We've got an integrator who's setting up a flying-experience field for one customer, and they need a single-seat electric multicopter: a passenger drone that one person sits in and flies low over grass in dry weather. We'd build six a year. It has to lift a 100 kg pilot and hover for 12 minutes on a charge. They've budgeted 41 kW for the hover and 50 V nominal, because their own technicians will work on it. Aim for 115 kg empty, batteries included. The instructor also wants to fly it empty from the ground, with the same controls the pilot uses.

The pads are 5 m square, and everything has to stay inside that with the blades turning. The store has a 1 m wide gate, so whatever sticks out must come off on site without taking the body apart. Leave at least 70 mm under the belly. Recharge has to fit between the morning and afternoon sessions, so four hours at most. If one motor or its electronics dies, the pilot must still be able to land. Keep the batteries walled off from the pilot, and give him a way to kill all the drives on the ground.

On money, I'd like to stay under about €40,000 a craft for parts and labour, and at six a year I don't want to pay for expensive tooling. It flies on private land under the customer's own permit. How you make it and who you buy from is up to you. Tell me straight if any of these numbers can't be met together.

**Design reasoning**

**What the numbers ask for**

I size everything for 231 kg at take-off: 100 kg of pilot and an estimated 131 kg of craft, which is already over the 115 kg aim. That is 2,266 N. The load cases are full thrust on both rotors of one arm, 1.7 g on the seat (1,700 N), and a 3 g hard landing for the battery packs. Seat, racks and feet still need their sums.

**Lift and layout**

1. *Sixteen rotors, two on each of eight arms.* Each 737 mm propeller gives 240 N at top speed, so the total is 3,840 N, or 1.69 times the weight. With one rotor dead and its opposite shut down for balance, six rotors turn against eight: at equal torque both ways, 2 × 6 × 240 = 2,880 N remains, 1.27 times the weight. Eight larger rotors with the same total thrust would fit the pad, but the same failure leaves only 0.85 times. Stacking the sixteen propellers in coaxial pairs halves the disc area and raises the ideal power by up to 41 per cent.

2. *Rotor spacing.* The two rotors of an arm stand 800 mm apart, which leaves 63 mm between blade tips. The craft measures 4.33 × 4.21 m over the propellers. Nothing tilts: roll, pitch, yaw and height all come from rotor speed.

3. *Hover power.* The discs cover 16 × 0.427 = 6.83 m². Ideal power is 2,266^1.5 / √(2 × 1.225 × 6.83) = 26.4 kW. At an assumed 68 per cent from pack to air, that is 38.8 kW.

4. *Direct drive.* Hover takes 142 N a rotor, so 8.6 × 142/240 = 5.1 N m against the motor's rated 6 N m, at about 4,150 rpm. A gearbox would add sixteen things to fail. The motors hang under the arms, and a shaft shoulder takes the lift into a ball bearing.

**Carrying the arms round a pilot**

5. *A ring instead of cross-beams.* Beams straight through the body would run through the space where the pilot sits. Two 3 mm plates of 7075-T6, 70 mm apart, surround the cockpit instead. A side or rear arm brings 240 × (0.688 + 1.488) = 522 N m to its outer root bolt. The plates take this as 522 / 0.073 = 7.2 kN, push in the upper and pull in the lower. Riveted channels between them brace the upper one, whose buckling load is still to be worked out.

6. *Aluminium arms.* Carbon tube would be lighter, but the price aim decides for 6061-T6 tube, 40 × 50 mm with the long side upright. The inner spar has a 1.5 mm wall. Doublers stiffen its bolted root, and the highest plain-tube stress, at their tips, is 490 N m / 3,785 mm³ = 130 MPa, against a yield of 240 MPa. The outer arm carries one rotor, so its wall is 1 mm: 240 × 0.677 = 162 N m over 2,616 mm³ gives 62 MPa. This saves about 1.3 kg over eight arms. Fatigue at the bolt holes must be calculated before release.

7. *Arms that come off.* Two M8 bolts per arm are driven from above into captive nuts. With the brace and leads released, the arm pulls out of the closed body and takes its root fairing along.

**Energy beside the pilot**

8. *Six packs, three a side.* Fourteen cells in series give 50 V nominal and 58.8 V full. Six packs hold 9 kWh and weigh 43 kg. Eight would last longer, but at 245 kg the hover needs 42.5 kW, over the budget, and the empty mass moves further from its aim.

9. *Pack bays.* Each row stands on a riveted rack between a stop in front and an air collar behind. A 0.3 mm stainless wall stands between it and the pilot, open for the leads behind the seat. Where the packs' straps pass round the shelf, the wall is slit and a flap of it stands out 1.7 mm over the strap; plain notches would leave six holes a side, 29 mm wide and 6 mm high. Toward the hull, a sheet of the same steel lines the rack's web, whose three openings beside the packs, 140 × 176 mm each, would let fire along the hull to the pilot's legs. The two linings weigh 0.6 kg. A fan draws air through the packs and blows it, with any vented gas, out at the tail.

10. *Switching.* Hover draws about 775 A. Two 500 A contactors in parallel feed sixteen fused branches, so one contactor failing open doesn't stop the rotors. The shrouded stop button drops both and ends the signals to all sixteen speed controllers. Two 30 A sockets charge the bank's 180 Ah in 3 h; one socket would need 6 h.

11. *Controls.* A radio handset lifts out of a cradle on the dash, so pilot and instructor use the same one. Two separate control channels supply the flight controller.

**Skin and seat**

12. *The skin carries no seat or rotor loads.* Seat loads go through cross tubes and ties into the racks, and from there to the ring. That allows 1.6 mm shells for hull, nose deck and tail fairing.

**Making six a year**

- Hull, nose deck and tail fairing: polyurethane cast in moulds, then routed and drilled. The antennas under the tail work through it. Whether 1.6 mm fills the mould and is stiff enough for a hull 2.1 m long needs a trial casting; if not, the wall must grow.
- Side and root fairings, blades, motor housings, sheaths, ducts: PA12 powder printing, with no tooling. Long pieces are split into lengths.
- Ring plates, motor plates, ties, pack linings: laser-cut.
- Racks, bulkheads, floor, seat, dash: 5052 sheet, laser-cut and bent, with bend radii that suit the alloy.
- Spars, outer arms, cross tubes: sawn and jig-drilled. Rails and feet are bent soft and then aged.
- Motor mounts and root sockets: milled. Clamp discs and port rings: turned.
- Windscreen: formed polycarbonate, with oversize screw holes so that it can expand.
- Bought: motors, controllers, propellers, packs, fans, contactors, fuses, harness and avionics.

**Leads**

- Each arm carries two pairs of 10 mm² leads and two signal leads inside its tubes.
- Between the ring plates, combs keep those of the front and side arms apart. Bushes and grommets cover the cut edges.
- Pack leads are 35 mm² and run on separate levels, so none crosses another.

**Assembly and service**

1. Bond the joining strips into the hull, lay in the rails, bolt on the feet.
2. Fit floor, rear bulkhead with power panel and fans, then racks with their linings bonded in, cross tubes and front bulkhead.
3. Lay the lower ring plate, sockets and spars; close with the upper plate, which carries dash and avionics.
4. Bond on the skins and fairings.
5. Fit packs, fire walls, seat and harness through the cockpit. They come out the same way.
6. Fit sheaths, drive units, outer arms, housings and braces. Propellers go on last.

**Check against the brief**

- 100 kg pilot: met on peak thrust, 1.69 times the weight. The packs give that thrust down to half charge; it falls below that.
- 12 minutes: missed. With 80 per cent of 9 kWh usable, 7.2 / 38.8 gives 11 minutes; a pilot of 84 kg gets 12. A seventh pack would give 8.4 / 40.6, or 12.4 minutes, but it needs a bay of its own and leaves under 1 kg within 41 kW for that and the changes below; above 42 kW even seven packs fall short of 12. With six packs and the changes aboard, expect 7.2 / 41, or 10.5 minutes: will that do?
- 41 kW hover: 38.8 kW estimated, to be tested. The endurance depends on the same 68 per cent. 41 kW lifts 231 × (41 / 38.8)^(2/3) = 239.6 kg. The pack linings take 0.6 kg of that margin, so the changes below and any thicker shells may weigh 8 kg together; whether they do is still to be worked out.
- 50 V nominal: met, 14 × 3.6 V = 50.4 V.
- 115 kg empty: missed, at an estimated 131 kg and 0.6 kg of pack linings, before the changes below. Aluminium in place of carbon is part of the reason. Two packs fewer would still leave 117 kg and cost three minutes, so this build can't meet 115 kg and 12 minutes together: is the heavier craft acceptable?
- 5 m pad: met at any heading, 4.33 m long and 4.66 m over the longest diagonal, if it lands within 0.17 m of the centre; that accuracy is to be tested.
- 1 m gate: met, about 0.89 m over the side blades with the arms off. Seat, fire walls and the guard over the fuses must come out first to free the leads.
- 70 mm under the belly: met, about 80 mm below the screw heads.
- Four-hour charge: 3 h at full current; the taper at the end is to be tested.
- Landing after a motor failure: met on thrust, 1.27 times the weight; control to be tested. Six motors then hover at 6.8 N m against their rated 6, and their heating must be worked out.
- Same controls in the air and on the ground: met, with one handset.
- Packs walled off: missed, and to be tested once closed. The wall covers the packs' sides and, but for a slit under 2 mm wide beside each flap, the straps. It has a lead opening behind the seat, where the fans must keep vented gas out. It needs a fireproof seal round the leads, and steel ducts from outside to the packs' front air slots, which now open beside the pilot's legs. The printed PA12 collars and ducts behind the packs melt near 180 °C and must be steel too. The linings' gaps need sealing too: 8 mm under the ring at the racks' ends, 4 mm slots at the straps, and behind each lining a hole between rack and ring, 36 mm long and 25 mm high, up to the rear bulkhead.
- Drives killed on the ground: met, to be tested with one contactor bridged. They are in parallel, so one welded shut would keep 50 V on the drives. The stop therefore also shuts a gate in each of the sixteen signal lines, and a speed controller without a signal stops its motor. The welded contactor's auxiliary contact bars the next start. No change still called for here is in the model yet; contactors, fire wall, propeller guards and seat hold up its release.
- Dry-weather flying from grass: to be tested.
- €40,000: not costed, nor is the tooling, chiefly moulds for the shells and windscreen; both need quotes before release. Aluminium tube, laser-cut sheet and printed fairings serve it.

Weak spots: one contactor left alone carries 775 A against its 500 A rating, so the pilot must land at once; both, with their bus bars, must be sized for the hover current of nearly empty packs. The propellers are unguarded, so boarding is only with the stop pressed. The four inboard ones beside the cockpit need guards against the pilot's hands, whose drag and mass have to be worked out; everyone else must stay off the pad until all sixteen stand still. No crash standard is claimed; the harness holds the pilot elastically to an estimated 2.5 g, and above that the seat back bends. It needs struts to the ring; they, the belt anchors and the cross tubes must all hold a light aircraft's crash loads.

design.py (build123d, millimetres) builds the pieces and their assembly, and ends with product, the parts list, where each made piece names the folder of its shop programs. Part 1 of 4:

FILE: design.py
"""Single-seat passenger multicopter: eight arms, sixteen underslung rotors. The nose points to +y, the tail lamp to -y."""

import math
from functools import cache

from build123d import *


# ---------------------------------------------------------------- Arms and rotors
# The right side's arms from nose to tail: kind, inboard rotor x and y, bearing from the nose, height of the tube's underside.
LOW, HIGH = 474, 494
ARMS = [("Front", 520, 1100, 26, LOW), ("Side", 985, 410, 69.5, HIGH), ("Side", 957, -402, 114, HIGH), ("Rear", 405, -1030, 158.5, LOW)]
ROTOR_PITCH = 800  # from the inboard to the tip rotor
BLADE_ANGLES = [83, 78, 164, 160, 39, 54, 51, 143, 20, 134, 24, 141, 79, 149, 57, 2]  # right side first, inboard before tip

# Places along an arm count inward from its inboard rotor.
TUBE_W, TUBE_H, TUBE_WALL, TUBE_R = 40, 50, 1.5, 2
OUTER_WALL, BORE_R = 1, TUBE_R - TUBE_WALL  # the outer arms carry one rotor only
TUBE_STOP = 53  # the tubes butt against the motor plate here
JOINT_AT = 85  # the screws on either side of a motor housing
SPAR_END = {"Front": 730, "Side": 770, "Rear": 770}
SEAM_AT = {"Front": 255, "Side": 480, "Rear": 385}  # where the sheath meets the root fairing
SEAM_BOLT = 24  # the sheath's cross pin and its screws, outboard of that seam
SHEATH_T, SHEATH_PLAY, SHEATH_TAPER, SHEATH_EYE = 1.2, 0.15, 3, 11.5
BRACE_AT, BRACE_D, BRACE_WALL = 390, 18, 1  # outboard of the inboard rotor
BRACE_OFF = (HIGH - LOW) / 2  # off the tubes' middles, so that a brace lies level
PLUG_D, PLUG_L, PLUG_CROSS = 15.9, 40, 6  # 5/8 inch rod; the screw crosses the brace's axis this deep

SOCKET_L, SOCKET_W, SOCKET_PLAY, SOCKET_WINDOW = 100, 46, 0.4, (48, 38, 9)
SOCKET_H = TUBE_H + HIGH - LOW
ROOT_BOLTS, ROOT_HOLE = (18, 82), 8.4  # from the spar's inner end; ISO 273 fine
ROOT_SLEEVE, BRACE_SLEEVE, SEAM_PIN, SLEEVE_PLAY = (12, ROOT_HOLE, TUBE_H), (12, 7, TUBE_W), (10, 6, 45), 0.1  # outside, bore, length
DOUBLER, DOUBLER_AT, DOUBLER_TIP = (140, 34, 3), 8.5, (50, 8)  # from the spar's inner end; tip: length and width
BUSH_WALL, BUSH_DEEP, BUSH_FLANGE = 1.2, 8, 2  # where the leads leave a spar

MOUNT_PLAY = 0.2  # on each side, in the tubes; epoxy fills it
MOUNT_Z, MOUNT_STEP = OUTER_WALL + MOUNT_PLAY, TUBE_WALL - OUTER_WALL  # the end that enters a spar is smaller all round by the step
MOUNT_W, MOUNT_H = TUBE_W - 2 * MOUNT_Z, TUBE_H - 2 * MOUNT_Z
TENON_W, TENON_H, TENON_AT = MOUNT_W - 2 * MOUNT_STEP, MOUNT_H - 2 * MOUNT_STEP, 3 - TUBE_STOP
MOUNT_REACH, TIP_REACH, MOUNT_STUB, MOUNT_WALL, TIP_WALL, MOUNT_FLOOR = 123, 106, 40, 3, 2.5, 3
PAD_T, PAD_L, PAD_R, PAD_TOP = 9, 14, 6.5, 31  # thick places in the walls, for the threads; those of the arm's screws end at that height
MOUNT_WINDOW, WINDOW_PITCH = 20, 26  # lightening holes through both walls
PLATE_D, PLATE_T, SHAFT_HOLE = 115.4, 2, 14
PHASE_AT, PHASE_SLOT = 38, (30, 11)  # the phase leads pass the plate here
VENT_AT, VENT_D = 36, 18  # the bell draws air down through plate and motor
INLET, INLET_AT, BAFFLE_AT = (40, 24, 3), (27, -53.5), -39.5  # it comes in by two notches, rises behind a baffle, and returns through the controller's fins
HOUSING_D, HOUSING_WALL, HOUSING_LOW, HOUSING_TOP, HOUSING_EDGE = 120, 1.2, -16, 88, 6
HOUSING_SCREW_AT, HOUSING_BOSS_D, HOUSING_BOSS_H = 53, 8, 16

MOTOR_D, MOTOR_H, MOTOR_PCD, MOTOR_BASE_T = 96, 50, 50, 9  # base: four M5 on a 50 circle
STATOR_D, STACK_H, STACK_AT, HUB_D, SLOTS, MAGNETS, AIR_GAP = 86, 22, 26, 34, 24, 28, 0.4
SHAFT_D, BEARING_D, BEARING_W = 12, 28, 8  # ball bearing 6001
BEARINGS_AT, SHOULDER_D = (3, 32), 16
PROP_D, PROP_HUB_D, PROP_HUB_T, PROP_PCD, SPIGOT_D = 737, 44, 10, 23, 10  # hub: four M4 on a 23 circle
# Radius, chord, blade angle, thickness, leading edge ahead of the axis, and its height over the hub's middle.
AEROFOILS = [(14, 34, 0, 9, 15, 0), (45, 36, 12, 8, 16, 0), (75, 60, 22, 7, 21, 3), (110, 74, 22, 6.5, 25, 5), (160, 70, 17, 5.5, 25, 5),
             (220, 58, 13, 4.4, 22, 5), (280, 44, 10, 3.4, 17, 5), (335, 29, 8.5, 2.4, 10, 5), (PROP_D / 2, 12, 7.5, 1.4, 1, 5)]
PROP_SCREWS = [(i * PROP_PCD / 8**0.5, j * PROP_PCD / 8**0.5) for i in (1, -1) for j in (1, -1)]
DISC_D, DISC_T = 42, 3
ESC_L, ESC_W, ESC_H, ESC_PLUG = 70, 76, 20, (-34, -14, 22)  # plug: from, to, depth into the mount
ESC_FIN, FINS, FIN_PITCH, FIN_T = 17, 14, 4.8, 1.2  # they reach up to the housing's roof

# ---------------------------------------------------------------- Shell
HULL_WALL, DECK_WALL, FLANK_WALL, SCREEN_WALL = 1.6, 1.6, 2.5, 2
DECK_PROUD = 0.8  # the deck stands out over the hull's rim as a drip edge
BOND = 0.15  # glue line
BELLY_Z, RIM_Z = 85, LOW
TAIL_Y, TAIL_RISE = -430, 0.5  # behind here the rim climbs to the lamp
NOSE_SEAM, TAIL_SEAM = 300, -40
STRIP_T, STRIP_LAP = 2, 16  # the joining strips lap hull and deck from inside
STRIPS = [(1200, 950), (950, 700), (570, 235), (235, -100), (-100, TAIL_Y), (TAIL_Y, -720)]  # their lengths, from and to
TONGUE, TONGUE_ROOT = 16, 10  # the side fairings reach under the decks before and behind them
COAMING_Z, COAMING_T, FLANK_FEET, FLANK_FOOT = 575, 4, ((308, 215), (324, 20)), (24, 24, 4, 8)  # foot: reach, width, sole, post
BOLT_PLUG = (22, 0, 26, 1.5)  # over the side arms' outer root bolts: hole, bore, flange and its thickness
NOTCH_W, NOTCH_R, FLANK_PLAY = 62, 11, 4  # the play also lies between the front spars and the hull's rim
NOTCH_END, ARM_HOLE = {0: 610, 2: 648}, 68  # how far in the notches of the first and third arms reach; the rear arms leave by a hole
# Outlines seen from above, right half: x, y, corner radius.
COCKPIT = [(95, 440, 190), (298, 280, 110), (330, 70, 500), (312, -85, 300), (240, -235, 400), (110, -380, 170)]
SCREEN = [(70, 850, 120), (170, 755, 200), (232, 610, 500), (306, 288, 10), (99, 449, 195)]
WINDOW = [(58, 806, 95), (144, 718, 170), (202, 590, 470), (255, 362, 12), (108, 500, 215)]
SCREEN_FOOT = 634  # its sides end level
SCREEN_SCREWS = [(0, 830), (98, 794), (166, 708), (208, 615), (233, 525), (254, 437), (280, 335), (172, 412), (0, 474)]
PORT_PITCH, PORT_Z, PORT_TILT = 127, 228, 18
PORT_D, PORT_BORE, PORT_SPIGOT, PORT_HOLE, PORT_FLANGE, PORT_DEEP, PORT_STAND = 82, 60, 65.8, 66, 3, 12, 2.4
LAMP_Y, LAMP_Z, LAMP_D, LAMP_DEEP, LAMP_HOUSING_D, LED_PITCH = -868, 664, 90, 20, 104, 11.5
SADDLE_Z, LAMP_LEAD_Z, LAMP_GROMMET = 585, 644, (12, 8, 15, 2)  # the screw under the lamp, and the hole for its lead

# Root fairings: place, front and rear side, underside and top (from the spar's underside), corner radius.
CUFF_WALL, CUFF_COLLAR, CUFF_GAP = 1.6, 16, 0.6  # the gap to the body lets the spar flex
CUFFS = [
    [(255, 23, -23, -3, 64, 5), (340, 27, -25, -3, 73, 7), (420, 46, -31, -4, 84, 11), (490, 95, -40, -6, 96, 17), (560, 135, -48, -8, 106, 22), (650, 140, -54, -10, 114, 24)],
    [(480, 23, -23, -3, 76, 5), (530, 27, -27, -6, 81, 8), (575, 40, -40, -18, 88, 14), (615, 68, -68, -42, 96, 26), (660, 105, -105, -66, 104, 40), (720, 120, -120, -74, 112, 44)],
    [(480, 23, -23, -3, 76, 5), (530, 27, -27, -6, 81, 8), (575, 40, -40, -18, 88, 14), (615, 68, -68, -42, 96, 26), (660, 100, -105, -66, 104, 40), (720, 110, -120, -74, 112, 44)],
    [(385, 23, -23, -3, 71, 5), (402, 27, -28, -7, 80, 7), (422, 37, -42, -17, 96, 11), (450, 48, -58, -30, 113, 15), (490, 56, -68, -38, 124, 18), (560, 58, -70, -40, 128, 18)]]

# Side blades: y, lower edge, crest and upper edge (heights), and how far the crest stands out.
BLADE = [(588, 168, 196, 218, 6), (520, 112, 152, 180, 15), (400, 104, 152, 182, 25), (250, 104, 168, 200, 39), (100, 106, 190, 228, 50),
         (-50, 116, 226, 270, 58), (-200, 146, 286, 336, 46), (-330, 208, 340, 386, 24), (-420, 312, 368, 398, 6)]
BLADE_PARTS, BLADE_WALL, BLADE_FOOT = ("front", "middle", "rear"), 1.8, 4  # three lengths
BLADE_WEB, WEB_GAP = 3, 1.5

RING_T = 3
RING = [(198, 700, 20), (298, 490, 40), (378, 190, 40), (378, 0, 200), (362, -150, 40), (305, -330, 60), (190, -500, 40)]
RING_OPENING = [(152, 600, 45), (152, 412, 60), (207, 340, 60), (207, -280, 25)]  # it runs on forward round a tall pilot's shins
RING_WINDOWS = [[(18, -345, 12), (78, -345, 12), (122, -468, 12), (18, -468, 12)], [(186, -350, 12), (246, -350, 12), (204, -416, 8)]]  # in the lower plate, which is closed over the packs
RING_HOLES = [(283, -20, 52), (283, 60, 52), (282, 262, 48), (262, 370, 40)]  # in the upper plate, which larger ones would let buckle
WEBS = [(100, 622, 180), (322, 340, 105), (358, 22, 87), (311, -252, 69)]  # channels between the plates: x, y, angle
WEB_T, WEB_PITCH, WEB_EDGE, WEB_BACK, WEB_HOLE = 1.5, 58, 10, 12.5, 36  # four rivets in each flange, and from them to its edges and its back
RING_POSTS, RING_POST = [(0, -333), (238, -240), (-238, -240)], (10, 6, SOCKET_H)  # between the plates, where the leads leave no room for a channel
TRIM_T, TRIM_DEEP, KNEE_PAD = 1.5, 5, (220, 64, 20)
RING_LOW, RING_TOP = LOW - RING_T, LOW + SOCKET_H + RING_T
RAIL_X, RAIL, RAIL_WALL, RAIL_Z = 275, 30, 3, BELLY_Z + HULL_WALL + BOND
RAIL_FRONT, RAIL_KINK, RAIL_REAR, RAIL_RISE, RAIL_R = 535, -20, -410, 12.5, 150
RAIL_TOP = RAIL_Z + RAIL
BELLY_SCREWS, REAR_BELLY_SCREW, BELLY_PAD = (110, 400), -340, (5.5, 24, 6)  # rubber pad: bore, outside, thickness
FOOT_D, FOOT_R, FOOT_STUB, FOOT_HOLE = 22, 50, 42, 26  # the tube takes no tighter bend
FOOT_WALL, FOOT_PLUG = 3, (PLUG_D, 8, 12)  # a tapped plug is welded into each end: outside, thread, length
FOOT_GROOVE = 2  # each end of the tube is countersunk so deep for the weld
FRONT_FOOT = dict(ends=(515, 250), stubs=(FOOT_STUB, FOOT_STUB), sole=((290, 448), (316, 321)))
REAR_FOOT = dict(ends=(-72, -388), stubs=(FOOT_STUB, 72), sole=((325, -185), (325, -362)))
SHEET_T, BULKHEAD_T, FLANGE = 2, 2.5, 34
FRONT_BULKHEAD_Y, REAR_BULKHEAD_Y, BULKHEAD_HALF = 522, -290, 312  # the faces toward the cockpit
LEG_OPENING = [(158, 500, 0), (158, 425, 40), (225, 370, 60), (225, 152, 40)]  # in the front bulkhead, open at the top: x, z, radius
RING_BOLTS_X = {"Front": (180, 274), "Rear": (85, 168)}
BOLT_IN, RIVET_IN, RIVET_PAIR = 19, 20, 7.5  # from a web's face
NUT_ROOM = (18, 15)  # in the front bulkhead's upper bend: width, and reach into flange and web
RIVET_D, RIVET_HOLE = 4.8, 4.9
RIVET_NUT = {5: (7, 8, 9.8, 5.5), 6: (9, 10, 11.2, 6.5)}  # hole, countersink, length as set, thread
CLINCH = {4: (5.4, 0.9, 7.9, 2), 6: (8.7, 0.9, 11, 4), 8: (10.5, 2.2, 12.7, 5.5)}  # self-clinching nuts: hole, shank, body, height
KEY_HOLE = 7  # lets a hexagon key reach a foot's screw
FLOOR = (318, 690, 130, 60, 40)  # rear edge, heel rest's bend, its half width, height and slope
FLOOR_T, FLOOR_LIP, FLOOR_RIVETS, SILL_RIVETS_X = 2.5, 22, (340, 430), (60, 180)
FLOOR_HOLES = (575, 40, 52, 7)  # ahead of the bulkhead, too small for a heel: y, diameter, pitch, count
STRINGER, STRINGER_WALL, STRINGER_L, STRINGER_AT = 20, 2, 360, (78, 502)  # square tubes under the floor, in line with the pilot's heels
STRINGER_PITCH, STRINGER_RIVETS = 67, 6
CROSS, CROSS_WALL, CROSS_Y, CROSS_HALF = 25, 2, (16, 272), 324
CROSS_SLEEVE, SEAT_INSERT, BELT_INSERT = [(outside, bore, CROSS - CROSS_WALL) for outside, bore in ((12, 7), (12, 6), (16, 8))]  # the inserts are tapped
RACK_X, RACK_IN, RACK_LIP, SHELF_Z, RACK_TOP, RACK_TAB = 314, 206, 26, 190, 446, 28
TIE, TIE_STUD_Z, TIE_STUD_PITCH, TIE_PLAY, SHELF_HOLE = (44, 3, 12), 208, 22, 0.3, 14  # the plates that hang the cross tubes on the racks: width, thickness, ends
RACK_RIVETS_Z, RACK_RIVET_X = (235, 325, 415), 299
HANGER, RACK_BOLT_X, RACK_BOLTS_Y = (-200, 230, 25), 300, (192, 118, -72, -148)  # the flange under the ring: from, to, width; a bolt on either side of each spar
PACK, PACK_AIRWAY = (100, 180, 240), (38, 8, 200)  # 14 x 6 cells of size 21700; two air ways along their bus plates: place, width, height
PACKS_Y, PACK_PLUG, PACK_DATA = (-165, 16, 197), (9, 22, 44, 26), (38, 72, 14)  # plug: from the pack's middle, width, length, height; data sockets: x, y, size
BAY_REAR, BAY_FRONT = PACKS_Y[0] - PACK[1] / 2 - 0.5, PACKS_Y[-1] + PACK[1] / 2 + 0.5
STOP_FLANGE, STOP_HOLES_AT = 30, 18  # the tray that ends a pack bay in front
STRAP_W, STRAP_T, STRAP_AT = 25, 1.5, 38
BARRIER_T, BARRIER_R, BARRIER_LAP, BARRIER_Y, BARRIER_STEP = 0.3, 1, 38, (-252, 316), (-198, 420)  # the step lets the leads pass behind the seat
BARRIER_SCREW_Z, BARRIER_SCREWS_Y = 173, (-165, -75, 125, 197)
FLAP_OUT, FLAP_BEND = 1.7, (1, 4)  # over the packs' straps: how far it stands out, and where it bends, above the shelf
LINING_Z = (222, 463)  # from over the cross ties' studs to under the rack's nuts
FAN, FAN_AT, FAN_PITCH, FAN_BORE = (60, 38), (249, 262), 50, 57  # behind the rear bulkhead
DUCT_WALL, DUCT_FLANGE, DUCT_R, DUCT_RUN = 1.5, 3, 38, 33  # from each fan to an outer port
COLLAR_W, COLLAR_H, COLLAR_WALL, COLLAR_MOUTH = 66, 218, 2, 94
TRUNK_X, TRUNK_Z, TRUNK_PITCH, TRUNK_WAYS = (213, 221, 229), 482, 9, 7  # between the ring plates: plus, minus and signal lie side by side in each way
COMBS_Y, COMB_T, COMB_SLOT, COMB_SCREW_X = (280, -20, -185), 8, 6.8, 237

# ---------------------------------------------------------------- Cockpit
SEAT_HALF, SEAT_WING, SEAT_Z = 200, 45, RAIL_TOP + CROSS
SEAT_FRONT, SEAT_HIP, SEAT_LIP, BACK_ANGLE, BACK_L, HEAD_ANGLE, HEAD_L, HEAD_HALF = 335, -30, 30, 64, 610, 72, 195, 75
SEAT_BOLT_X, BELT_BOLT_X, CUSHION, SEAT_HOLE = 160, 222, 30, 90  # the holes lie behind the pads
BRACKET_HALF, BRACKET_BOLT_X, BRACKET_BOLT_Y, BRACKET_UP = 110, 60, -300, 50
WEBBING_W, WEBBING_T, STITCHED, SHOULDER_AT, SHOULDER_SLOT = 45, 2, 40, 580, (76, 22)
FITTING_W, FITTING_T, FITTING_SLOT, FITTING_BAR = 58, 3, (47, 6), 9  # the steel anchor plates and tongues
ANCHOR_REACH, LAP_RISE, SHOULDER_RISE = 18.5, 90, 24  # from bolt to upright, and from there to the slot
BELT_Y, BELT_LEAN, BUCKLE_AT, BUCKLE_D, TONGUE_AT = CROSS_Y[0], 40, 250, 72, 68
DASH_HALF, DASH_AT, DASH_ANGLE, DASH_L, DASH_LIP = 168, (545, 568), 55, 135, 18  # it stands over the shins
DASH_FOOT, DASH_RIVET_AT = (634, 682, 28), (186, 12)  # from, to, width; x, and from the foot's ends
SWITCH_X, SWITCH_AT, SWITCH_HOLE = 139, 104, 22.3  # IEC 60947 panel hole
GAUGE_AT, GAUGE = (-135, 46), (52, 30, 57, 6)  # for the usual 52 mm instrument hole: body and bezel
HANDSET, HANDSET_AT = (170, 110, 38), 20
CRADLE_H, CRADLE_WALL, CRADLE_PLAY, CRADLE_LIP, CRADLE_SCREW = 45, 3, 0.5, 8, (97, 22)

# ---------------------------------------------------------------- Electrics
PANEL_HALF, PANEL_LOW, PANEL_TOP, PANEL_T = 200, 216, 412, 3
UNIT_DEEP = 45  # fuse blocks and contactors have their main terminals in one plane
FUSE_X, FUSE_L, FUSE_Z, FUSE_H, FUSE_PITCH, FUSE_ROWS = 100, 186, 362, 80, 22, (14, 32)
CONTACTOR_X, CONTACTOR, CONTACTOR_Z, TERMINAL_PITCH = 125, (84, 72), 262, 50
BAR_W, BAR_T, PLUS_Z, MINUS_Z, MINUS_X, PACK_BAR_Z = 25, 4, 334, 368, 60, 236
LUG, LUG_TOP, LUG_PITCH = (42, 14, 19), 22, 13
GUARD_POSTS, GUARD_POST_L, GUARD_T, GUARD_HALF, GUARD_Z, GUARD_SLOT = ((185, 235), (40, 310)), 80, 1, 203, (214, 465), 7.5
BOARD, BOARD_Y, BOARD_HOLES, BOARD_POST = (176, 88, 1.6), -390, (166, 78), 10
GROMMET = (20, 15, 25, 2)  # hole, bore, flange and its thickness
SIGNAL_AT, CONTROL_AT, DASH_LEAD_AT, CHARGE_AT, FAN_LEAD_AT = (40, -330), (190, -312), (SWITCH_X, 665), (262, -172), (190, 432)  # the last in the rear bulkhead
PULSE_PITCH, PULSE_ROW = 9, 29  # the sixteen signal sockets along the board's front edge
CHANNEL_SOCKETS = {"coil": (80, 17), "converter": (80, -12), "dash": (76, 3), "packs": (78, -25)}  # the right channel's; the left one's are mirrored
BOARD_SOCKETS = {"battery": (-56, -33), "lamp": (56, -33), "controller": (0, -27)}
CONTROLLER_AT, BATTERY_AT, RECEIVER_AT, MAST_AT = (5, -470), (-125, -455), (120, -452), (85, -475)
CONVERTER, CONVERTER_AT, CONVERTER_EARS = (44, 64, 22), (217, -374), 76

CLEAR = {3: 3.4, 4: 4.5, 5: 5.5, 6: 6.6, 8: 9}
PITCH = {3: 0.5, 4: 0.7, 5: 0.8, 6: 1, 8: 1.25, 22: 1.5, 52: 2}
SIDES = (1, -1)
HANDS = (("Right", 1), ("Left", -1))
UP = (Align.CENTER, Align.CENTER, Align.MIN)
DOWN = (Align.CENTER, Align.CENTER, Align.MAX)
FAR = 3000

# The body's lines. Each loop runs down the right side from nose to tail, as the guide points of a smooth surface.
RIM = [(0, 1272, 474), (52, 1268, 474), (80, 1220, 474), (128, 930, 474), (273, 660, 474), (324, 571, 474), (399, 370, 474), (425, 150, 474), (412, -70, 474), (372, -240, 474), (340, -414, 474), (325, -580, 549), (143, -722, 620), (52, -830, 674), (0, -834, 676)]
HULL_LOOPS = [  # from the flat belly up to the rim
    [(0, 615, 85), (110, 615, 85), (135, 610, 85), (190, 580, 85), (261, 540, 85), (284, 518, 85), (307, 381, 85), (310, 200, 85), (305, 80, 85), (300, 50, 85), (295, 20, 85), (290, -5, 85), (270, -10, 85), (130, -10, 85), (0, -10, 85)],
    [(0, 665, 85), (130, 665, 85), (155, 659, 85), (210, 614, 85), (273, 561, 85), (295, 531, 85), (333, 383, 85), (345, 190, 85), (335, 40, 85), (328, 0, 85), (320, -31, 85), (312, -51, 85), (290, -53, 85), (140, -55, 85), (0, -55, 85)],
    [(0, 700, 85), (140, 700, 85), (168, 692, 85), (223, 633, 85), (279, 577, 85), (304, 544, 85), (357, 384, 86), (372, 180, 88), (358, 20, 92), (340, -79, 100), (323, -249, 132), (299, -392, 159), (289, -400, 164), (141, -398, 163), (0, -375, 156)],
    [(0, 738, 110), (136, 738, 110), (164, 724, 110), (224, 656, 109), (292, 593, 104), (323, 555, 100), (375, 381, 111), (392, 170, 120), (378, 10, 126), (351, -100, 132), (332, -270, 156), (319, -414, 183), (288, -430, 168), (140, -431, 173), (0, -433, 169)],
    [(0, 840, 182), (116, 840, 182), (141, 819, 182), (206, 708, 183), (279, 615, 181), (319, 563, 175), (381, 380, 181), (404, 165, 184), (390, -10, 186), (358, -150, 190), (331, -312, 194), (319, -428, 197), (290, -442, 196), (135, -440, 196), (0, -440, 196)],
    [(0, 975, 275), (90, 975, 275), (113, 945, 275), (167, 780, 275), (279, 634, 275), (319, 565, 275), (388, 376, 275), (412, 160, 275), (398, -35, 275), (364, -190, 275), (335, -361, 278), (305, -453, 280), (262, -462, 284), (125, -464, 288), (0, -464, 288)],
    [(0, 1030, 312), (76, 1030, 312), (101, 996, 312), (152, 810, 312), (278, 640, 312), (320, 567, 312), (390, 375, 312), (415, 158, 312), (401, -45, 312), (366, -205, 312), (334, -385, 308), (304, -497, 306), (248, -518, 306), (120, -515, 310), (0, -500, 312)],
    [(0, 1125, 380), (58, 1123, 380), (82, 1083, 380), (127, 865, 380), (274, 650, 380), (322, 568, 380), (394, 373, 380), (420, 155, 380), (406, -60, 380), (369, -228, 380), (334, -404, 372), (312, -576, 362), (229, -635, 362), (110, -650, 366), (0, -645, 368)],
    [(0, 1222, 446), (50, 1219, 446), (72, 1174, 446), (117, 912, 446), (273, 657, 446), (324, 570, 446), (397, 371, 446), (424, 151, 446), (410, -68, 446), (371, -238, 446), (336, -411, 440), (319, -582, 465), (171, -687, 505), (70, -758, 535), (0, -762, 536)],
    RIM]
DECK_LOOPS = [  # from the rim up; the last loops lie in the cockpit opening and only shape the forming tool
    RIM,
    [(0, 1270, 494), (51, 1266, 494), (78, 1219, 494), (127, 930, 494), (269, 658, 495), (318, 569, 495), (391, 368, 498), (421, 150, 500), (409, -70, 500), (370, -240, 500), (337, -412, 502), (317, -574, 570), (141, -717, 640), (52, -824, 692), (0, -828, 694)],
    [(0, 1245, 508), (48, 1242, 508), (76, 1198, 509), (128, 918, 514), (259, 652, 518), (302, 561, 520), (373, 366, 526), (412, 150, 530), (402, -70, 530), (366, -236, 530), (330, -405, 532), (296, -558, 592), (138, -706, 657), (52, -812, 706), (0, -816, 708)],
    [(0, 1085, 574), (46, 1083, 572), (88, 1040, 566), (150, 845, 572), (246, 630, 576), (285, 540, 580), (345, 355, 585), (385, 150, 585), (380, -65, 585), (350, -220, 585), (306, -381, 598), (252, -526, 643), (132, -667, 697), (52, -770, 733), (0, -774, 735)],
    [(0, 835, 672), (52, 833, 669), (104, 796, 660), (168, 688, 662), (238, 540, 666), (268, 445, 668), (312, 280, 660), (345, 150, 603), (345, -50, 603), (308, -170, 632), (262, -320, 685), (210, -465, 728), (130, -600, 768), (55, -675, 792), (0, -680, 795)],
    [(0, 612, 796), (48, 610, 794), (100, 586, 784), (150, 532, 777), (196, 455, 775), (224, 380, 770), (266, 255, 738), (300, 130, 625), (300, -40, 615), (260, -160, 685), (208, -290, 788), (165, -415, 832), (108, -500, 864), (50, -542, 882), (0, -545, 885)],
    [(0, 420, 892), (34, 418, 891), (68, 404, 885), (100, 374, 874), (130, 334, 860), (155, 290, 840), (182, 210, 785), (200, 105, 650), (200, -30, 635), (172, -150, 735), (130, -255, 865), (98, -325, 918), (62, -365, 940), (30, -378, 947), (0, -380, 948)],
    [(0, 200, 860), (18, 200, 860), (36, 196, 858), (54, 186, 852), (70, 170, 842), (82, 150, 826), (94, 110, 790), (100, 55, 730), (100, -20, 725), (88, -85, 780), (70, -145, 860), (52, -190, 900), (34, -215, 916), (17, -223, 920), (0, -225, 920)],
    [(0, 100, 800), (8, 100, 800), (15, 98, 800), (22, 93, 800), (30, 85, 800), (36, 75, 800), (44, 55, 800), (50, 28, 800), (50, -10, 800), (42, -42, 800), (31, -72, 800), (22, -95, 800), (14, -107, 800), (7, -111, 800), (0, -112, 800)],
]


# ================================================================ Drawing aids
def sin(angle):
    return math.sin(math.radians(angle))


def cos(angle):
    return math.cos(math.radians(angle))


def tan(angle):
    return math.tan(math.radians(angle))


def corner(before, at, after, radius):
    """Start, middle and end of the arc that rounds a corner."""
    u, v = (before - at).normalized(), (after - at).normalized()
    half = u.get_angle(v) / 2
    return at + u * (radius / tan(half)), at + (u + v).normalized() * (radius / sin(half) - radius), at + v * (radius / tan(half))


def path(points, radii, closed=False):
    """Straights between the points, with each corner rounded by its radius."""
    points, count = [Vector(p) for p in points], len(points)
    turns = [corner(points[k - 1], p, points[(k + 1) % count], r) if r else (p, None, p) for k, (p, r) in enumerate(zip(points, radii))]
    edges = []
    for k, (start, middle, end) in enumerate(turns):
        if middle is not None:
            edges.append(Edge.make_three_point_arc(start, middle, end))
        if closed or k < count - 1:
            edges.append(Edge.make_line(end, turns[(k + 1) % count][0]))
    return Wire(edges)


def outline(corners):
    """A face from corners (x, y, radius), looking up."""
    if sum(a[0] * b[1] - b[0] * a[1] for a, b in zip(corners, corners[1:] + corners[:1])) < 0:
        corners = corners[::-1]
    return Face(path([c[:2] for c in corners], [c[2] for c in corners], closed=True))


def both_sides(half):
    return outline(half + [(-x, y, r) for x, y, r in half[::-1]])


def strip(points, thickness, radius=None):
    """The section of a bent sheet or strap. The points lie on one face, and the metal lies left of them."""
    radius, points = radius or thickness, [Vector(p) for p in points]
    ways = [(b - a).normalized() for a, b in zip(points, points[1:])]
    near, far = [], []
    for p, u, v in zip(points, ways[:1] + ways, ways + ways[-1:]):
        turn = u.cross(v).Z
        radii = (0, 0) if abs(turn) < 1e-9 else (radius + thickness, radius)[::1 if turn > 0 else -1]
        q = p + Vector(0, 0, 1).cross(u + v) * (thickness / (1 + u.dot(v)))
        near.append((p.X, p.Y, radii[0]))
        far.append((q.X, q.Y, radii[1]))
    return outline(near + far[::-1])


def facing(at, way):
    """A place whose z points that way."""
    return Plane(at, z_dir=way).location


def holes(places, diameter, deep, out=1.0):
    """Drills at places whose z points out of the work."""
    return [place * Solid.make_cylinder(diameter / 2, deep + out, Plane.XY.offset(-deep)) for place in places]


def prism(face, low, high):
    return Solid.extrude(Pos(0, 0, low) * face, (0, 0, high - low))


def largest(shape):
    return max(shape.solids(), key=lambda s: s.bounding_box(optimal=False).diagonal)


def arm_place(k, side=1):
    """On the inboard rotor's axis, level with the tube's underside; x points outward."""
    _, x, y, bearing, z = ARMS[k]
    return Location((side * x, y, z), (0, 0, 90 - side * bearing))


def rail_place(y, side=1):
    """On a keel rail's underside; z points into the rail."""
    rise = RAIL_RISE if y < RAIL_KINK else 0
    return Location((side * RAIL_X, y, RAIL_Z + (RAIL_KINK - y) * tan(rise)), (-rise, 0, 0))


# ================================================================ The skin
def refine(points, steps, closed):
    """Points on the cubic B-spline that the given points guide."""
    spans = len(points) - (not closed)
    points = [points[-1], *points, *points[:2]] if closed else [onward(points[0], points[1]), *points, onward(points[-1], points[-2])]
    fine = []
    for k in range(spans * steps + (not closed)):
        span = min(k // steps, spans - 1)
        t = k / steps - span
        weights = ((1 - t) ** 3, 3 * t**3 - 6 * t**2 + 4, -3 * t**3 + 3 * t**2 + 3 * t + 1, t**3)
        fine.append(tuple(sum(w * p[i] for w, p in zip(weights, points[span:])) / 6 for i in range(3)))
    return fine


def onward(last, before):
    return tuple(2 * a - b for a, b in zip(last, before))


@cache
def sections(skin, out):
    """Closed curves round the hull or the deck, from its flat middle to a little past the rim, so far outside the lines."""
    loops, sense, steps, fine = {"hull": HULL_LOOPS, "deck": DECK_LOOPS[::-1]}[skin], {"hull": -1, "deck": 1}[skin], 3, 4
    loops = loops + [[onward(p, q) for p, q in zip(loops[-1], loops[-2])]]
    rounds = [refine(loop + [(-x, y, z) for x, y, z in loop[-2:0:-1]], steps * fine, True) for loop in loops]
    ribs = [refine(rib, steps * fine, False) for rib in zip(*rounds)]
    curves, last = [], len(ribs[0]) - 1
    for j in range(0, last + 1, fine):
        points = []
        for i in range(0, len(ribs), fine):
            across = Vector(ribs[i + 1][j]) - Vector(ribs[i - 1][j])
            along = Vector(ribs[i][min(j + 1, last)]) - Vector(ribs[i][max(j - 1, 0)])
            points.append(Vector(ribs[i][j]) + across.cross(along).normalized() * (sense * out))
        if j == 0:
            points = [Vector(p.X, p.Y, loops[0][0][2] + sense * out) for p in points]
        curves.append(points)
    return curves


def handles(a, b, c, d):
    """The guide points of the cubic through four points."""
    return [a, (b * 18 - a * 5 - c * 9 + d * 2) / 6, (c * 18 - d * 5 - b * 9 + a * 2) / 6, d]


def spans(curve):
    return [handles(*(curve + curve[:1])[k:k + 4]) for k in range(0, len(curve), 3)]


def ring(curve):
    return Wire([Edge.make_bezier(*span) for span in spans(curve)])


def band(first, second):
    return [Face.make_bezier_surface([a, b]) for a, b in zip(spans(first), spans(second))]


@cache
def surface(skin, out):
    """The side, as smooth patches through the sections, and the flat middle."""
    curves = sections(skin, out)
    nets = [net for k in range(0, len(curves) - 1, 3) for net in zip(*map(spans, curves[k:k + 4]))]
    return [Face.make_bezier_surface([handles(*rib) for rib in zip(*net)]) for net in nets] + [Face(ring(curves[0]))]


def sewn(faces):
    return Solid(Shell(faces)).fix()


@cache
def skin_shell(skin, out, wall):
    return sewn(surface(skin, out) + surface(skin, out - wall) + band(sections(skin, out)[-1], sections(skin, out - wall)[-1]))


@cache
def skin_solid(skin, out):
    """All that the skin encloses, with a skirt that runs on past the rim to a flat end."""
    edge = sections(skin, out)[-1]
    end = [Vector(p.X, p.Y, {"hull": 900, "deck": 400}[skin]) for p in edge]
    return sewn(surface(skin, out) + band(edge, end) + [Face(ring(end))])


def beyond_rim(way, past=0.0):
    """All that lies above (1) or below (-1) the two planes of the rim."""
    z = RIM_Z + way * past
    side_view = outline([(FAR, z, 0), (TAIL_Y, z, 0), (TAIL_Y - FAR / 2, z + FAR / 2 * TAIL_RISE, 0), (TAIL_Y - FAR / 2, way * FAR, 0), (FAR, way * FAR, 0)])
    return Solid.extrude(Plane.YZ.offset(-FAR / 2) * side_view, (FAR, 0, 0))


@cache
def body_solids(gap):
    """Hull and deck, larger by a gap: what fairings are cut back by."""
    return skin_solid("hull", gap) - beyond_rim(1), skin_solid("deck", DECK_PROUD + gap) - beyond_rim(-1, gap)


@cache
def on_skin(skin, out, start, way):
    """Where a line from outside meets the skin; z points out."""
    hits = skin_solid(skin, out).find_intersection_points(Axis(start, way))
    at, normal = min(hits, key=lambda hit: (hit[0] - Vector(start)).length)
    return facing(at, -normal if normal.dot(Vector(way)) > 0 else normal)


def notch(k, side):
    """Where arm k leaves the body, seen from above."""
    end, half = -NOTCH_END[k], NOTCH_W / 2
    place = arm_place(k, side)
    return Pos(0, 0, -place.position.Z) * place * outline([(end, -half, NOTCH_R), (end + 160, -half, NOTCH_R), (end + 160, half, NOTCH_R), (end, half, NOTCH_R)])


SCREEN_OUT = DECK_PROUD + BOND + SCREEN_WALL


def screen_screws():
    return [on_skin("deck", SCREEN_OUT, (side * x, y, FAR), (0, 0, -1)) for x, y in SCREEN_SCREWS for side in SIDES[:2 if x else 1]]


def port_places():
    return [facing(on_skin("hull", 0, (x, -FAR, PORT_Z), (0, 1, 0)).position, (0, -cos(PORT_TILT), -sin(PORT_TILT))) for x in (-PORT_PITCH, 0, PORT_PITCH)]


def saddle_place():
    return on_skin("hull", 0, (0, -FAR, SADDLE_Z), (0, 1, 0))


def under_rail(y, side):
    """On the belly, in line with a hole in the rail; z points out."""
    place = rail_place(y, side)
    way = Plane(place).z_dir
    return facing(on_skin("hull", 0, tuple(place.position - way * 60), tuple(way)).position, -way)


def rear_arm_exit(side):
    spar = Plane(arm_place(3, side) * Pos(0, 0, TUBE_H / 2))
    return facing(on_skin("hull", 0, tuple(spar.origin), tuple(-spar.x_dir)).position, spar.x_dir)


def lamp_lead_place():
    return on_skin("hull", 0, (0, -FAR, LAMP_LEAD_Z), (0, 1, 0))


def bolt_plug_place(k, side):
    """On the deck, over a side arm's outer root bolt."""
    x, y, _ = (arm_place(k, side) * Pos(ROOT_BOLTS[1] - SPAR_END["Side"], 0)).position
    return on_skin("deck", DECK_PROUD, (x, y, FAR), (0, 0, -1))


def hull_holes():
    """Places and diameters."""
    return [(port_places(), PORT_HOLE), ([rear_arm_exit(side) for side in SIDES], ARM_HOLE), ([saddle_place()], CLEAR[4]), ([lamp_lead_place()], LAMP_GROMMET[0]),
            ([under_rail(y, side) for y in FRONT_FOOT["ends"] + REAR_FOOT["ends"] for side in SIDES], FOOT_HOLE),
            ([under_rail(y, side) for y in (*BELLY_SCREWS, REAR_BELLY_SCREW) for side in SIDES], CLEAR[5])]


def make_lower_hull():
    with BuildPart() as hull:
        add(skin_shell("hull", 0, HULL_WALL))
        add(beyond_rim(1), mode=Mode.SUBTRACT)
        add([prism(notch(0, side), RIM_Z - FLANK_PLAY, FAR) for side in SIDES], mode=Mode.SUBTRACT)
        add([drill for places, diameter in hull_holes() for drill in holes(places, diameter, 8 + diameter / 2, 6 + diameter / 2)], mode=Mode.SUBTRACT)
    return hull.part


def slab(rear, front, low=0):
    return Solid.make_box(FAR, front - rear, FAR, Plane((-FAR / 2, rear, low)))


def deck_between(rear, front, notches, wall=DECK_WALL):
    """A length of the deck, open at the cockpit and notched for some of the arms."""
    with BuildPart() as deck:
        add(skin_shell("deck", DECK_PROUD, wall))
        add(slab(rear, front), mode=Mode.INTERSECT)
        add(beyond_rim(-1, -BOND), mode=Mode.SUBTRACT)
        add(prism(both_sides(COCKPIT), 0, FAR), mode=Mode.SUBTRACT)
        for k in notches:
            add([prism(notch(k, side), 0, FAR) for side in SIDES], mode=Mode.SUBTRACT)
    return deck.part


def make_nose_deck():
    with BuildPart() as deck:
        add(deck_between(NOSE_SEAM, FAR, [0]))
        add(prism(both_sides(WINDOW), 0, FAR), mode=Mode.SUBTRACT)
        add(holes(screen_screws(), CLEAR[4], 12), mode=Mode.SUBTRACT)
    return deck.part


def make_tail_fairing():
    with BuildPart() as fairing:
        add(deck_between(-FAR, TAIL_SEAM, [2]))
        add(holes([bolt_plug_place(2, side) for side in SIDES], BOLT_PLUG[0], 8, 4), mode=Mode.SUBTRACT)
    return fairing.part


DECK_INSIDE, FLANK_INSIDE = DECK_PROUD - DECK_WALL - BOND, DECK_PROUD - FLANK_WALL - BOND


def deck_band(out, wall, rear, front, low):
    """A narrow band across the deck's right side."""
    right = Solid.make_box(FAR, front - rear, FAR, Plane((COCKPIT[1][0] - 50, rear, low)))
    return (skin_shell("deck", out, wall) & right).solids().sort_by(Axis.X)[-1]


def flank_screws():
    return [(x - FLANK_FOOT[0] / 2 - 2, y) for x, y in FLANK_FEET]


@cache
def right_side_fairing():
    rear, front, low = TAIL_SEAM + BOND, NOSE_SEAM - BOND, RIM_Z + STRIP_LAP + 2
    reach, width, sole, post = FLANK_FOOT
    with BuildPart() as fairing:
        with BuildSketch(Plane.XY.offset(COAMING_Z)):
            add(outline([(x + COAMING_T, y, r) for x, y, r in COCKPIT] + [(0, COCKPIT[-1][1], 0), (0, COCKPIT[0][1], 0)]))
            with Locations((0, (rear + front) / 2)):
                Rectangle(FAR, front - rear - 2 * TONGUE_ROOT - 4, mode=Mode.INTERSECT)
        extrude(amount=FAR / 10)
        add(skin_solid("deck", DECK_PROUD - FLANK_WALL / 2), mode=Mode.INTERSECT)
        add(deck_between(rear, front, [], FLANK_WALL).solids().sort_by(Axis.X)[-1])
        add(skin_solid("deck", DECK_PROUD - DECK_WALL) & holes([bolt_plug_place(1, 1)], BOLT_PLUG[2] + 2, 8, 4)[0], mode=Mode.SUBTRACT)  # seat of the plug's lip
        for seam, way in ((front, 1), (rear, -1)):
            add(deck_band(DECK_INSIDE, STRIP_T + FLANK_WALL - DECK_WALL, *sorted((seam - way * TONGUE_ROOT, seam + way * TONGUE)), low))
        add(prism(both_sides(COCKPIT), 0, FAR), mode=Mode.SUBTRACT)
        with Locations(*[(x, y, RING_TOP) for x, y in FLANK_FEET]):
            with Locations((post / 2 - 2, 0)):
                Box(post, width, COAMING_Z + 8 - RING_TOP, align=UP)
            with Locations((-reach / 2, 0)):
                Box(reach, width, sole, align=UP)
        add(holes([Pos(*p, RING_TOP + sole) for p in flank_screws()], CLEAR[6], sole + 1), mode=Mode.SUBTRACT)  # oversize, to line the seams up
        add(holes([bolt_plug_place(1, 1)], BOLT_PLUG[0], 8, 4), mode=Mode.SUBTRACT)
        with BuildSketch(Plane(arm_place(1) * Plane.YZ.location)):
            with Locations((0, TUBE_H / 2)):
                RectangleRounded(TUBE_W + 2 * FLANK_PLAY, TUBE_H + 2 * FLANK_PLAY, TUBE_R + FLANK_PLAY)
        extrude(amount=-SPAR_END["Side"], mode=Mode.SUBTRACT)
    return fairing.part


def make_side_fairing(side):
    """The deck beside the cockpit. Its coaming stands on the ring with two screwed feet, and bears the pilot as he climbs in."""
    with BuildPart() as fairing:
        add(right_side_fairing())
        if side < 0:
            mirror(about=Plane.YZ, mode=Mode.REPLACE)
    return fairing.part


def strip_section(y, inside):
    """Across the seam at y, a glue line inside hull and deck."""
    rim, outer, inner = RIM_Z + max(TAIL_Y - y, 0) * TAIL_RISE, [], []
    for rise in (-STRIP_LAP, -STRIP_LAP / 2, 0.4, 3, STRIP_LAP / 2, STRIP_LAP):
        skins = [("hull", -HULL_WALL - BOND)] * (rise < 1) + [("deck", inside)] * (rise > 0)
        wall = min((Plane(on_skin(*skin, (FAR, y, rim + rise), (-1, 0, 0))) for skin in skins), key=lambda plane: plane.origin.X)
        outer.append((wall.origin.X, rim + rise, 0))
        inner.append((wall.origin.X - STRIP_T / wall.z_dir.X, rim + rise, 0))
    return Plane.XZ.offset(-y) * outline(outer + inner[:4:-1] + inner[1::-1])


def make_joining_strip(length, side):
    """Bonded into the hull's rim, it locates the deck and gives it a wide land; it steps in behind the thicker side fairing."""
    start, end, stations = STRIPS[length][0] - BOND, STRIPS[length][1] + BOND, 10
    ends = [start, *[y for y in (NOSE_SEAM + STRIP_T, TAIL_SEAM - STRIP_T) if end < y < start], end]
    with BuildPart() as lap:
        for front, rear in zip(ends, ends[1:]):
            inside = FLANK_INSIDE if TAIL_SEAM < (front + rear) / 2 < NOSE_SEAM else DECK_INSIDE
            loft([strip_section(front + (rear - front) * k / stations, inside) for k in range(stations + 1)])
        if side < 0:
            mirror(about=Plane.YZ, mode=Mode.REPLACE)
    return lap.part


def make_windscreen():
    with BuildPart() as screen:
        add(skin_shell("deck", SCREEN_OUT, SCREEN_WALL))
        add(prism(both_sides(SCREEN), SCREEN_FOOT, FAR), mode=Mode.INTERSECT)
        add(holes(screen_screws(), CLEAR[5], 8), mode=Mode.SUBTRACT)  # oversize, so that the sheet can grow in the sun
    return screen.part

def cuff_loft(rows, wall):
    """The root fairing's outside, or with a wall its inside."""
    with BuildPart() as cuff:
        for k, (at, front, rear, low, top, radius) in enumerate(rows):
            a, b = rows[max(k - 1, 0)], rows[min(k + 1, len(rows) - 1)]
            front, rear, low, top = (v + way * wall * math.hypot(1, (b[i] - a[i]) / (b[0] - a[0])) for i, v, way in ((1, front, -1), (2, rear, 1), (3, low, 1), (4, top, -1)))
            with BuildSketch(Plane.YZ.offset(-at - (wall if k in (0, len(rows) - 1) else 0))):
                with Locations(((front + rear) / 2, (low + top) / 2)):
                    RectangleRounded(front - rear, top - low, radius - wall)
        loft()
    return cuff.part


@cache
def right_root_fairing(k):
    with BuildPart() as cuff:
        add(cuff_loft(CUFFS[k], 0))
        add(cuff_loft(CUFFS[k], CUFF_WALL), mode=Mode.SUBTRACT)
        for out, mode in ((BOND + CUFF_WALL, Mode.ADD), (BOND, Mode.SUBTRACT)):
            with BuildSketch(Plane.YZ.offset(-CUFFS[k][0][0])):
                with Locations((0, TUBE_H / 2)):
                    RectangleRounded(TUBE_W + 2 * out, TUBE_H + 2 * out, TUBE_R + out)
            extrude(amount=-CUFF_COLLAR, mode=mode)
        for solid in body_solids(CUFF_GAP):
            add(arm_place(k).inverse() * solid, mode=Mode.SUBTRACT)
    return largest(cuff.part)


def make_root_fairing(k, side):
    """Slides in along the spar up to the body, and is bonded by its collar to the spar alone, so that it comes away with the arm."""
    with BuildPart() as cuff:
        add(right_root_fairing(k))
        if side < 0:
            mirror(about=Plane.XZ, mode=Mode.REPLACE)
    return cuff.part


def blade_section(y, web=False):
    """The side blade's wall at y, or a web across it, clear of the hull."""
    rows = [p + q[:2] for p, q in zip(refine([row[:3] for row in BLADE], 20, False), refine([(*row[3:], 0) for row in BLADE], 20, False))]
    a, b = next((a, b) for a, b in zip(rows, rows[1:]) if b[0] <= y)
    _, low, crest, top, out = (p + (q - p) * (y - a[0]) / (b[0] - a[0]) for p, q in zip(a, b))

    def at(z, off=0.0, radius=0):
        return on_skin("hull", BOND, (FAR, y, z), (-1, 0, 0)).position.X + off, z, radius

    if web:
        corners = [at(low + 4, WEB_GAP), at(crest, out, 6), *[at(top - 4 - (top - low - 8) * k / 5, WEB_GAP) for k in range(5)]]
    else:
        corners = [at(low), at(low, BLADE_WALL), at(crest, out + BLADE_WALL, 8), at(top, BLADE_WALL), at(top), at(top - BLADE_FOOT), at(top - BLADE_FOOT, 0.5),
                   at(crest - 0.5, out, 7), at(low + BLADE_FOOT, 0.5), at(low + BLADE_FOOT)]
    return Plane.XZ.offset(-y) * outline(corners)


def make_side_blade(length, side):
    """One length of the hollow ridge that sweeps along the hull's side; both its edges are bonded to the hull, and its ends to the next length."""
    span, stations = (BLADE[0][0] - BLADE[-1][0]) / len(BLADE_PARTS), 14
    front, rear = BLADE[0][0] - length * span - BOND / 2, BLADE[0][0] - (length + 1) * span + BOND / 2
    webs = [front - 2] * (length > 0) + [(front + rear) / 2] + [rear + BLADE_WEB + 2] * (length < len(BLADE_PARTS) - 1)
    with BuildPart() as blade:
        loft([blade_section(front + (rear - front) * k / stations) for k in range(stations + 1)])
        for y in webs:
            loft([blade_section(y, True), blade_section(y - BLADE_WEB, True)])
        if side < 0:
            mirror(about=Plane.YZ, mode=Mode.REPLACE)
    return blade.part


def make_lamp_housing():
    with BuildPart() as housing:
        with BuildSketch(Plane.XZ.offset(-LAMP_Y)):
            with Locations((0, LAMP_Z)):
                Circle(LAMP_HOUSING_D / 2)
        extrude(amount=-140)
        fillet(housing.edges().sort_by(Axis.Y)[0], 3)
        add(holes([facing((0, LAMP_Y, LAMP_Z), (0, -1, 0))], LAMP_D + 2 * BOND, LAMP_DEEP), mode=Mode.SUBTRACT)  # seat of the lamp
        add(holes([facing((0, LAMP_Y + LAMP_DEEP, LAMP_Z), (0, -1, 0))], LAMP_D - 6, 140), mode=Mode.SUBTRACT)
        for solid in body_solids(BOND):
            add(solid, mode=Mode.SUBTRACT)
        add(housing.solids().sort_by(Axis.Y)[0], mode=Mode.REPLACE)
    return housing.part


@cache
def make_port_ring():
    with BuildPart() as ring:
        Cylinder(PORT_D / 2, PORT_FLANGE, align=UP)
        Cylinder(PORT_SPIGOT / 2, PORT_DEEP, align=DOWN)
        Hole(PORT_BORE / 2)
        chamfer(ring.edges().group_by(Axis.Z)[-1], 1)
        chamfer(ring.edges().group_by(Axis.Z)[0].sort_by(SortBy.RADIUS)[-1], 0.5)
    return ring.part


# ================================================================ Arms
def tube(wall, start, end, cross_holes):
    """Arm tube along x, about its middle line, with holes (x, z, diameter) through both sides."""
    with BuildPart() as part:
        with BuildSketch(Plane.YZ.offset(start)):
            RectangleRounded(TUBE_W, TUBE_H, BORE_R + wall)
            RectangleRounded(TUBE_W - 2 * wall, TUBE_H - 2 * wall, BORE_R, mode=Mode.SUBTRACT)
        extrude(amount=end - start)
        with BuildSketch(Plane.XZ):
            for x, z, diameter in cross_holes:
                with Locations((x, z)):
                    Circle(diameter / 2)
        extrude(amount=TUBE_W, both=True, mode=Mode.SUBTRACT)
    return part.part


def sheath_bolts(kind):
    return (-JOINT_AT, SEAM_BOLT - SEAM_AT[kind])


def root_bolts(kind):
    return [at - SPAR_END[kind] for at in ROOT_BOLTS]


def spar_holes(kind):
    return [(x, 0, diameter) for x, diameter in zip(sheath_bolts(kind), (CLEAR[6], SEAM_PIN[0] + SLEEVE_PLAY))]


@cache
def make_spar(kind):
    with BuildPart() as spar:
        add(tube(TUBE_WALL, -SPAR_END[kind], -TUBE_STOP, spar_holes(kind)))
        with Locations(*[(x, 0) for x in root_bolts(kind)]):
            Hole((ROOT_SLEEVE[0] + SLEEVE_PLAY) / 2)
    return spar.part


@cache
def make_doubler():
    """Bonded inside a spar's top and bottom wall, where the root bolts pierce them; it tapers off, so that its end raises no stress."""
    (length, width, thickness), (taper, tip) = DOUBLER, DOUBLER_TIP
    half = [(DOUBLER_AT, width / 2, 2), (DOUBLER_AT + length - taper, width / 2, 20), (DOUBLER_AT + length, tip / 2, 3)]
    with BuildPart() as doubler:
        with BuildSketch():
            add(outline(half + [(x, -y, r) for x, y, r in half[::-1]]))
            with Locations(*[(x, 0) for x in ROOT_BOLTS]):
                Circle((ROOT_SLEEVE[0] + 2 * SLEEVE_PLAY) / 2, mode=Mode.SUBTRACT)
        extrude(amount=thickness)
    return doubler.part


@cache
def make_spar_bush():
    """Keeps the leads off the cut edge at a spar's inner end."""
    with BuildPart() as bush:
        with BuildSketch():
            RectangleRounded(TUBE_W, TUBE_H, TUBE_R)
        extrude(amount=BUSH_FLANGE)
        Box(TENON_W, TENON_H, BUSH_DEEP, align=DOWN)
        with BuildSketch():
            RectangleRounded(TENON_W - 2 * BUSH_WALL, TENON_H - 2 * BUSH_WALL, 3)
        extrude(amount=BUSH_DEEP, both=True, mode=Mode.SUBTRACT)
        fillet(bush.faces().sort_by(Axis.Z)[-1].inner_wires()[0].edges(), 1.5)
    return bush.part


OUTER_HOLES = [(JOINT_AT, 0, CLEAR[6]), (BRACE_AT, BRACE_OFF, BRACE_SLEEVE[0] + SLEEVE_PLAY), (ROTOR_PITCH - JOINT_AT, 0, CLEAR[6])]


@cache
def make_outer_arm():
    return tube(OUTER_WALL, TUBE_STOP, ROTOR_PITCH - TUBE_STOP, OUTER_HOLES)


SHEATH_START = HOUSING_D / 2 + 0.5
SHEATH_HALF = TUBE_W / 2 + SHEATH_PLAY
SHEATH_LIE = Rot(0, 0, 45)  # drawn as it lies in the printer, from corner to corner


@cache
def make_sheath(kind):
    """A channel bonded over the spar, which deepens toward the body and is pinned there. The screws beside the motor housing pass through it, onto the tube."""
    flank, end = Plane(SHEATH_LIE * Plane.XZ.location), SEAM_AT[kind] - 0.5
    low, high = TUBE_H + SHEATH_PLAY, TUBE_H + SHEATH_PLAY + (end - SHEATH_START) * tan(SHEATH_TAPER)
    with BuildPart() as sheath:
        with BuildSketch(flank):
            Polygon((-end, 0), (-SHEATH_START, 0), (-SHEATH_START, low + SHEATH_T), (-end, high + SHEATH_T), align=None)
        extrude(amount=SHEATH_HALF + SHEATH_T, both=True)
        fillet(sheath.edges().sort_by(SortBy.LENGTH)[-2:], TUBE_R)
        with BuildSketch(flank):
            Polygon((-end, 0), (-SHEATH_START, 0), (-SHEATH_START, low), (-end, high), align=None)
        extrude(amount=SHEATH_HALF, both=True, mode=Mode.SUBTRACT)
        with BuildSketch(flank):
            for x, diameter in zip(sheath_bolts(kind), (SHEATH_EYE, SEAM_PIN[0] + 0.4)):
                with Locations((x, TUBE_H / 2)):
                    Circle(diameter / 2)
        extrude(amount=TUBE_W, both=True, mode=Mode.SUBTRACT)
    return sheath.part


@cache
def make_socket():
    """Holds a spar between the ring plates; turned over, it holds it lower."""
    with BuildPart() as socket:
        with Locations((SOCKET_L / 2, 0)):
            Box(SOCKET_L, SOCKET_W, SOCKET_H, align=UP)
        with Locations((SOCKET_L / 2, 0, SOCKET_H)):
            Box(SOCKET_L, TUBE_W + SOCKET_PLAY, TUBE_H, align=DOWN, mode=Mode.SUBTRACT)
        with BuildSketch():
            with Locations((SOCKET_L / 2, 0)):
                RectangleRounded(*SOCKET_WINDOW)
        extrude(amount=SOCKET_H, mode=Mode.SUBTRACT)
        with Locations(*[(x, 0) for x in ROOT_BOLTS]):
            Hole(ROOT_HOLE / 2)
    return socket.part


@cache
def make_sleeve(outside, bore, length):
    """Keeps a bolt from crushing a tube."""
    with BuildPart() as sleeve:
        Cylinder(outside / 2, length, align=UP)
        chamfer(sleeve.edges().filter_by(GeomType.CIRCLE), 0.3)
        Hole(bore / 2)
    return sleeve.part


def brace_line(pair):
    """The two points where a brace's axis crosses its screws, and the ways in which those screws point."""
    places = [arm_place(k) * Pos(BRACE_AT, way * (TUBE_W / 2 + PLUG_CROSS), TUBE_H / 2 + (BRACE_OFF if ARMS[k][4] == LOW else -BRACE_OFF)) for k, way in zip((2 * pair, 2 * pair + 1), (-1, 1))]
    return [p.position for p in places], [Plane(p).y_dir * way for p, way in zip(places, (-1, 1))]


def brace_sizes(pair):
    """Length between those points, and each end's angle off square."""
    (a, b), (u, v) = brace_line(pair)
    return (b - a).length, math.degrees(math.asin((b - a).normalized().cross(u).Z)), math.degrees(math.asin((a - b).normalized().cross(v).Z))


def mitred(start, angle, way=1):
    """The face that lies on an arm's side; z points into the brace."""
    normal = Vector(way * cos(angle), way * sin(angle), 0)
    return Plane(Vector(start, 0, 0) - normal * PLUG_CROSS, z_dir=normal)


@cache
def make_brace(pair):
    length, first, second = brace_sizes(pair)
    with BuildPart() as brace:
        with BuildSketch(Plane.YZ.offset(-30)):
            Circle(BRACE_D / 2)
            Circle(BRACE_D / 2 - BRACE_WALL, mode=Mode.SUBTRACT)
        extrude(amount=length + 60)
        split(bisect_by=mitred(0, first))
        split(bisect_by=mitred(length, second, -1))
    return brace.part


def plug_angle(k):
    return brace_sizes(k // 2)[1 + k % 2]


PLUG_THREAD, PLUG_DRILL = 12, 14


@cache
def make_brace_plug(k):
    face = mitred(0, plug_angle(k))
    with BuildPart() as plug:
        with BuildSketch(Plane.YZ.offset(PLUG_L - 10)):
            Circle(PLUG_D / 2)
        extrude(amount=-PLUG_L - 10)
        split(bisect_by=face)
        with Locations(face):
            Cylinder(3, PLUG_THREAD, align=UP, mode=Mode.SUBTRACT)  # M6
            Cylinder(2.5, PLUG_DRILL, align=UP, mode=Mode.SUBTRACT)
    return plug.part


# ================================================================ Rotor units
def mount_pads(tip):
    return (-JOINT_AT, 0) if tip else (-JOINT_AT, 0, JOINT_AT)


def mount_ends(tip):
    return (-TIP_REACH, MOUNT_STUB) if tip else (-MOUNT_REACH, MOUNT_REACH)


def mount_windows(tip):
    return (-WINDOW_PITCH, 0, WINDOW_PITCH) if tip else (0,)


def mount_channel(tip, pads, past):
    """The cable way along a mount, seen from above."""
    narrow, (start, end) = MOUNT_W / 2 - PAD_T, mount_ends(tip)
    wall = lambda x, radius=0: (x, MOUNT_W / 2 - TIP_WALL if tip else (TENON_W if x < 0 else MOUNT_W) / 2 - MOUNT_WALL, radius)
    side = [wall(start - past)]
    for x in pads:
        face = narrow - MOUNT_STEP * (x < 0 and not tip)
        side += [wall(x - PAD_L / 2 - 8, PAD_R), (x - PAD_L / 2, face, 2), (x + PAD_L / 2, face, 2), wall(x + PAD_L / 2 + 8, PAD_R)]
    side.append(wall(end + past))
    return outline(side + [(x, -y, r) for x, y, r in side[::-1]])


ESC_SCREW_AT, ESC_THREAD = (MOUNT_W - PAD_T) / 2, 9
LEAD_IN = (3, 0.8)


def mount_plan(tip):
    """Seen from above, with a lead-in at each end that enters a tube."""
    half, (long, deep), (start, end) = MOUNT_W / 2, LEAD_IN, mount_ends(tip)
    inner = half if tip else TENON_W / 2
    side = [(start, inner - deep, 0), (start + long, inner, 0), *[(TENON_AT, inner, 0), (TENON_AT + long, half, 0)] * (not tip), (end - long, half, 0), (end, half - deep, 0)]
    return outline(side + [(x, -y, r) for x, y, r in side[::-1]])
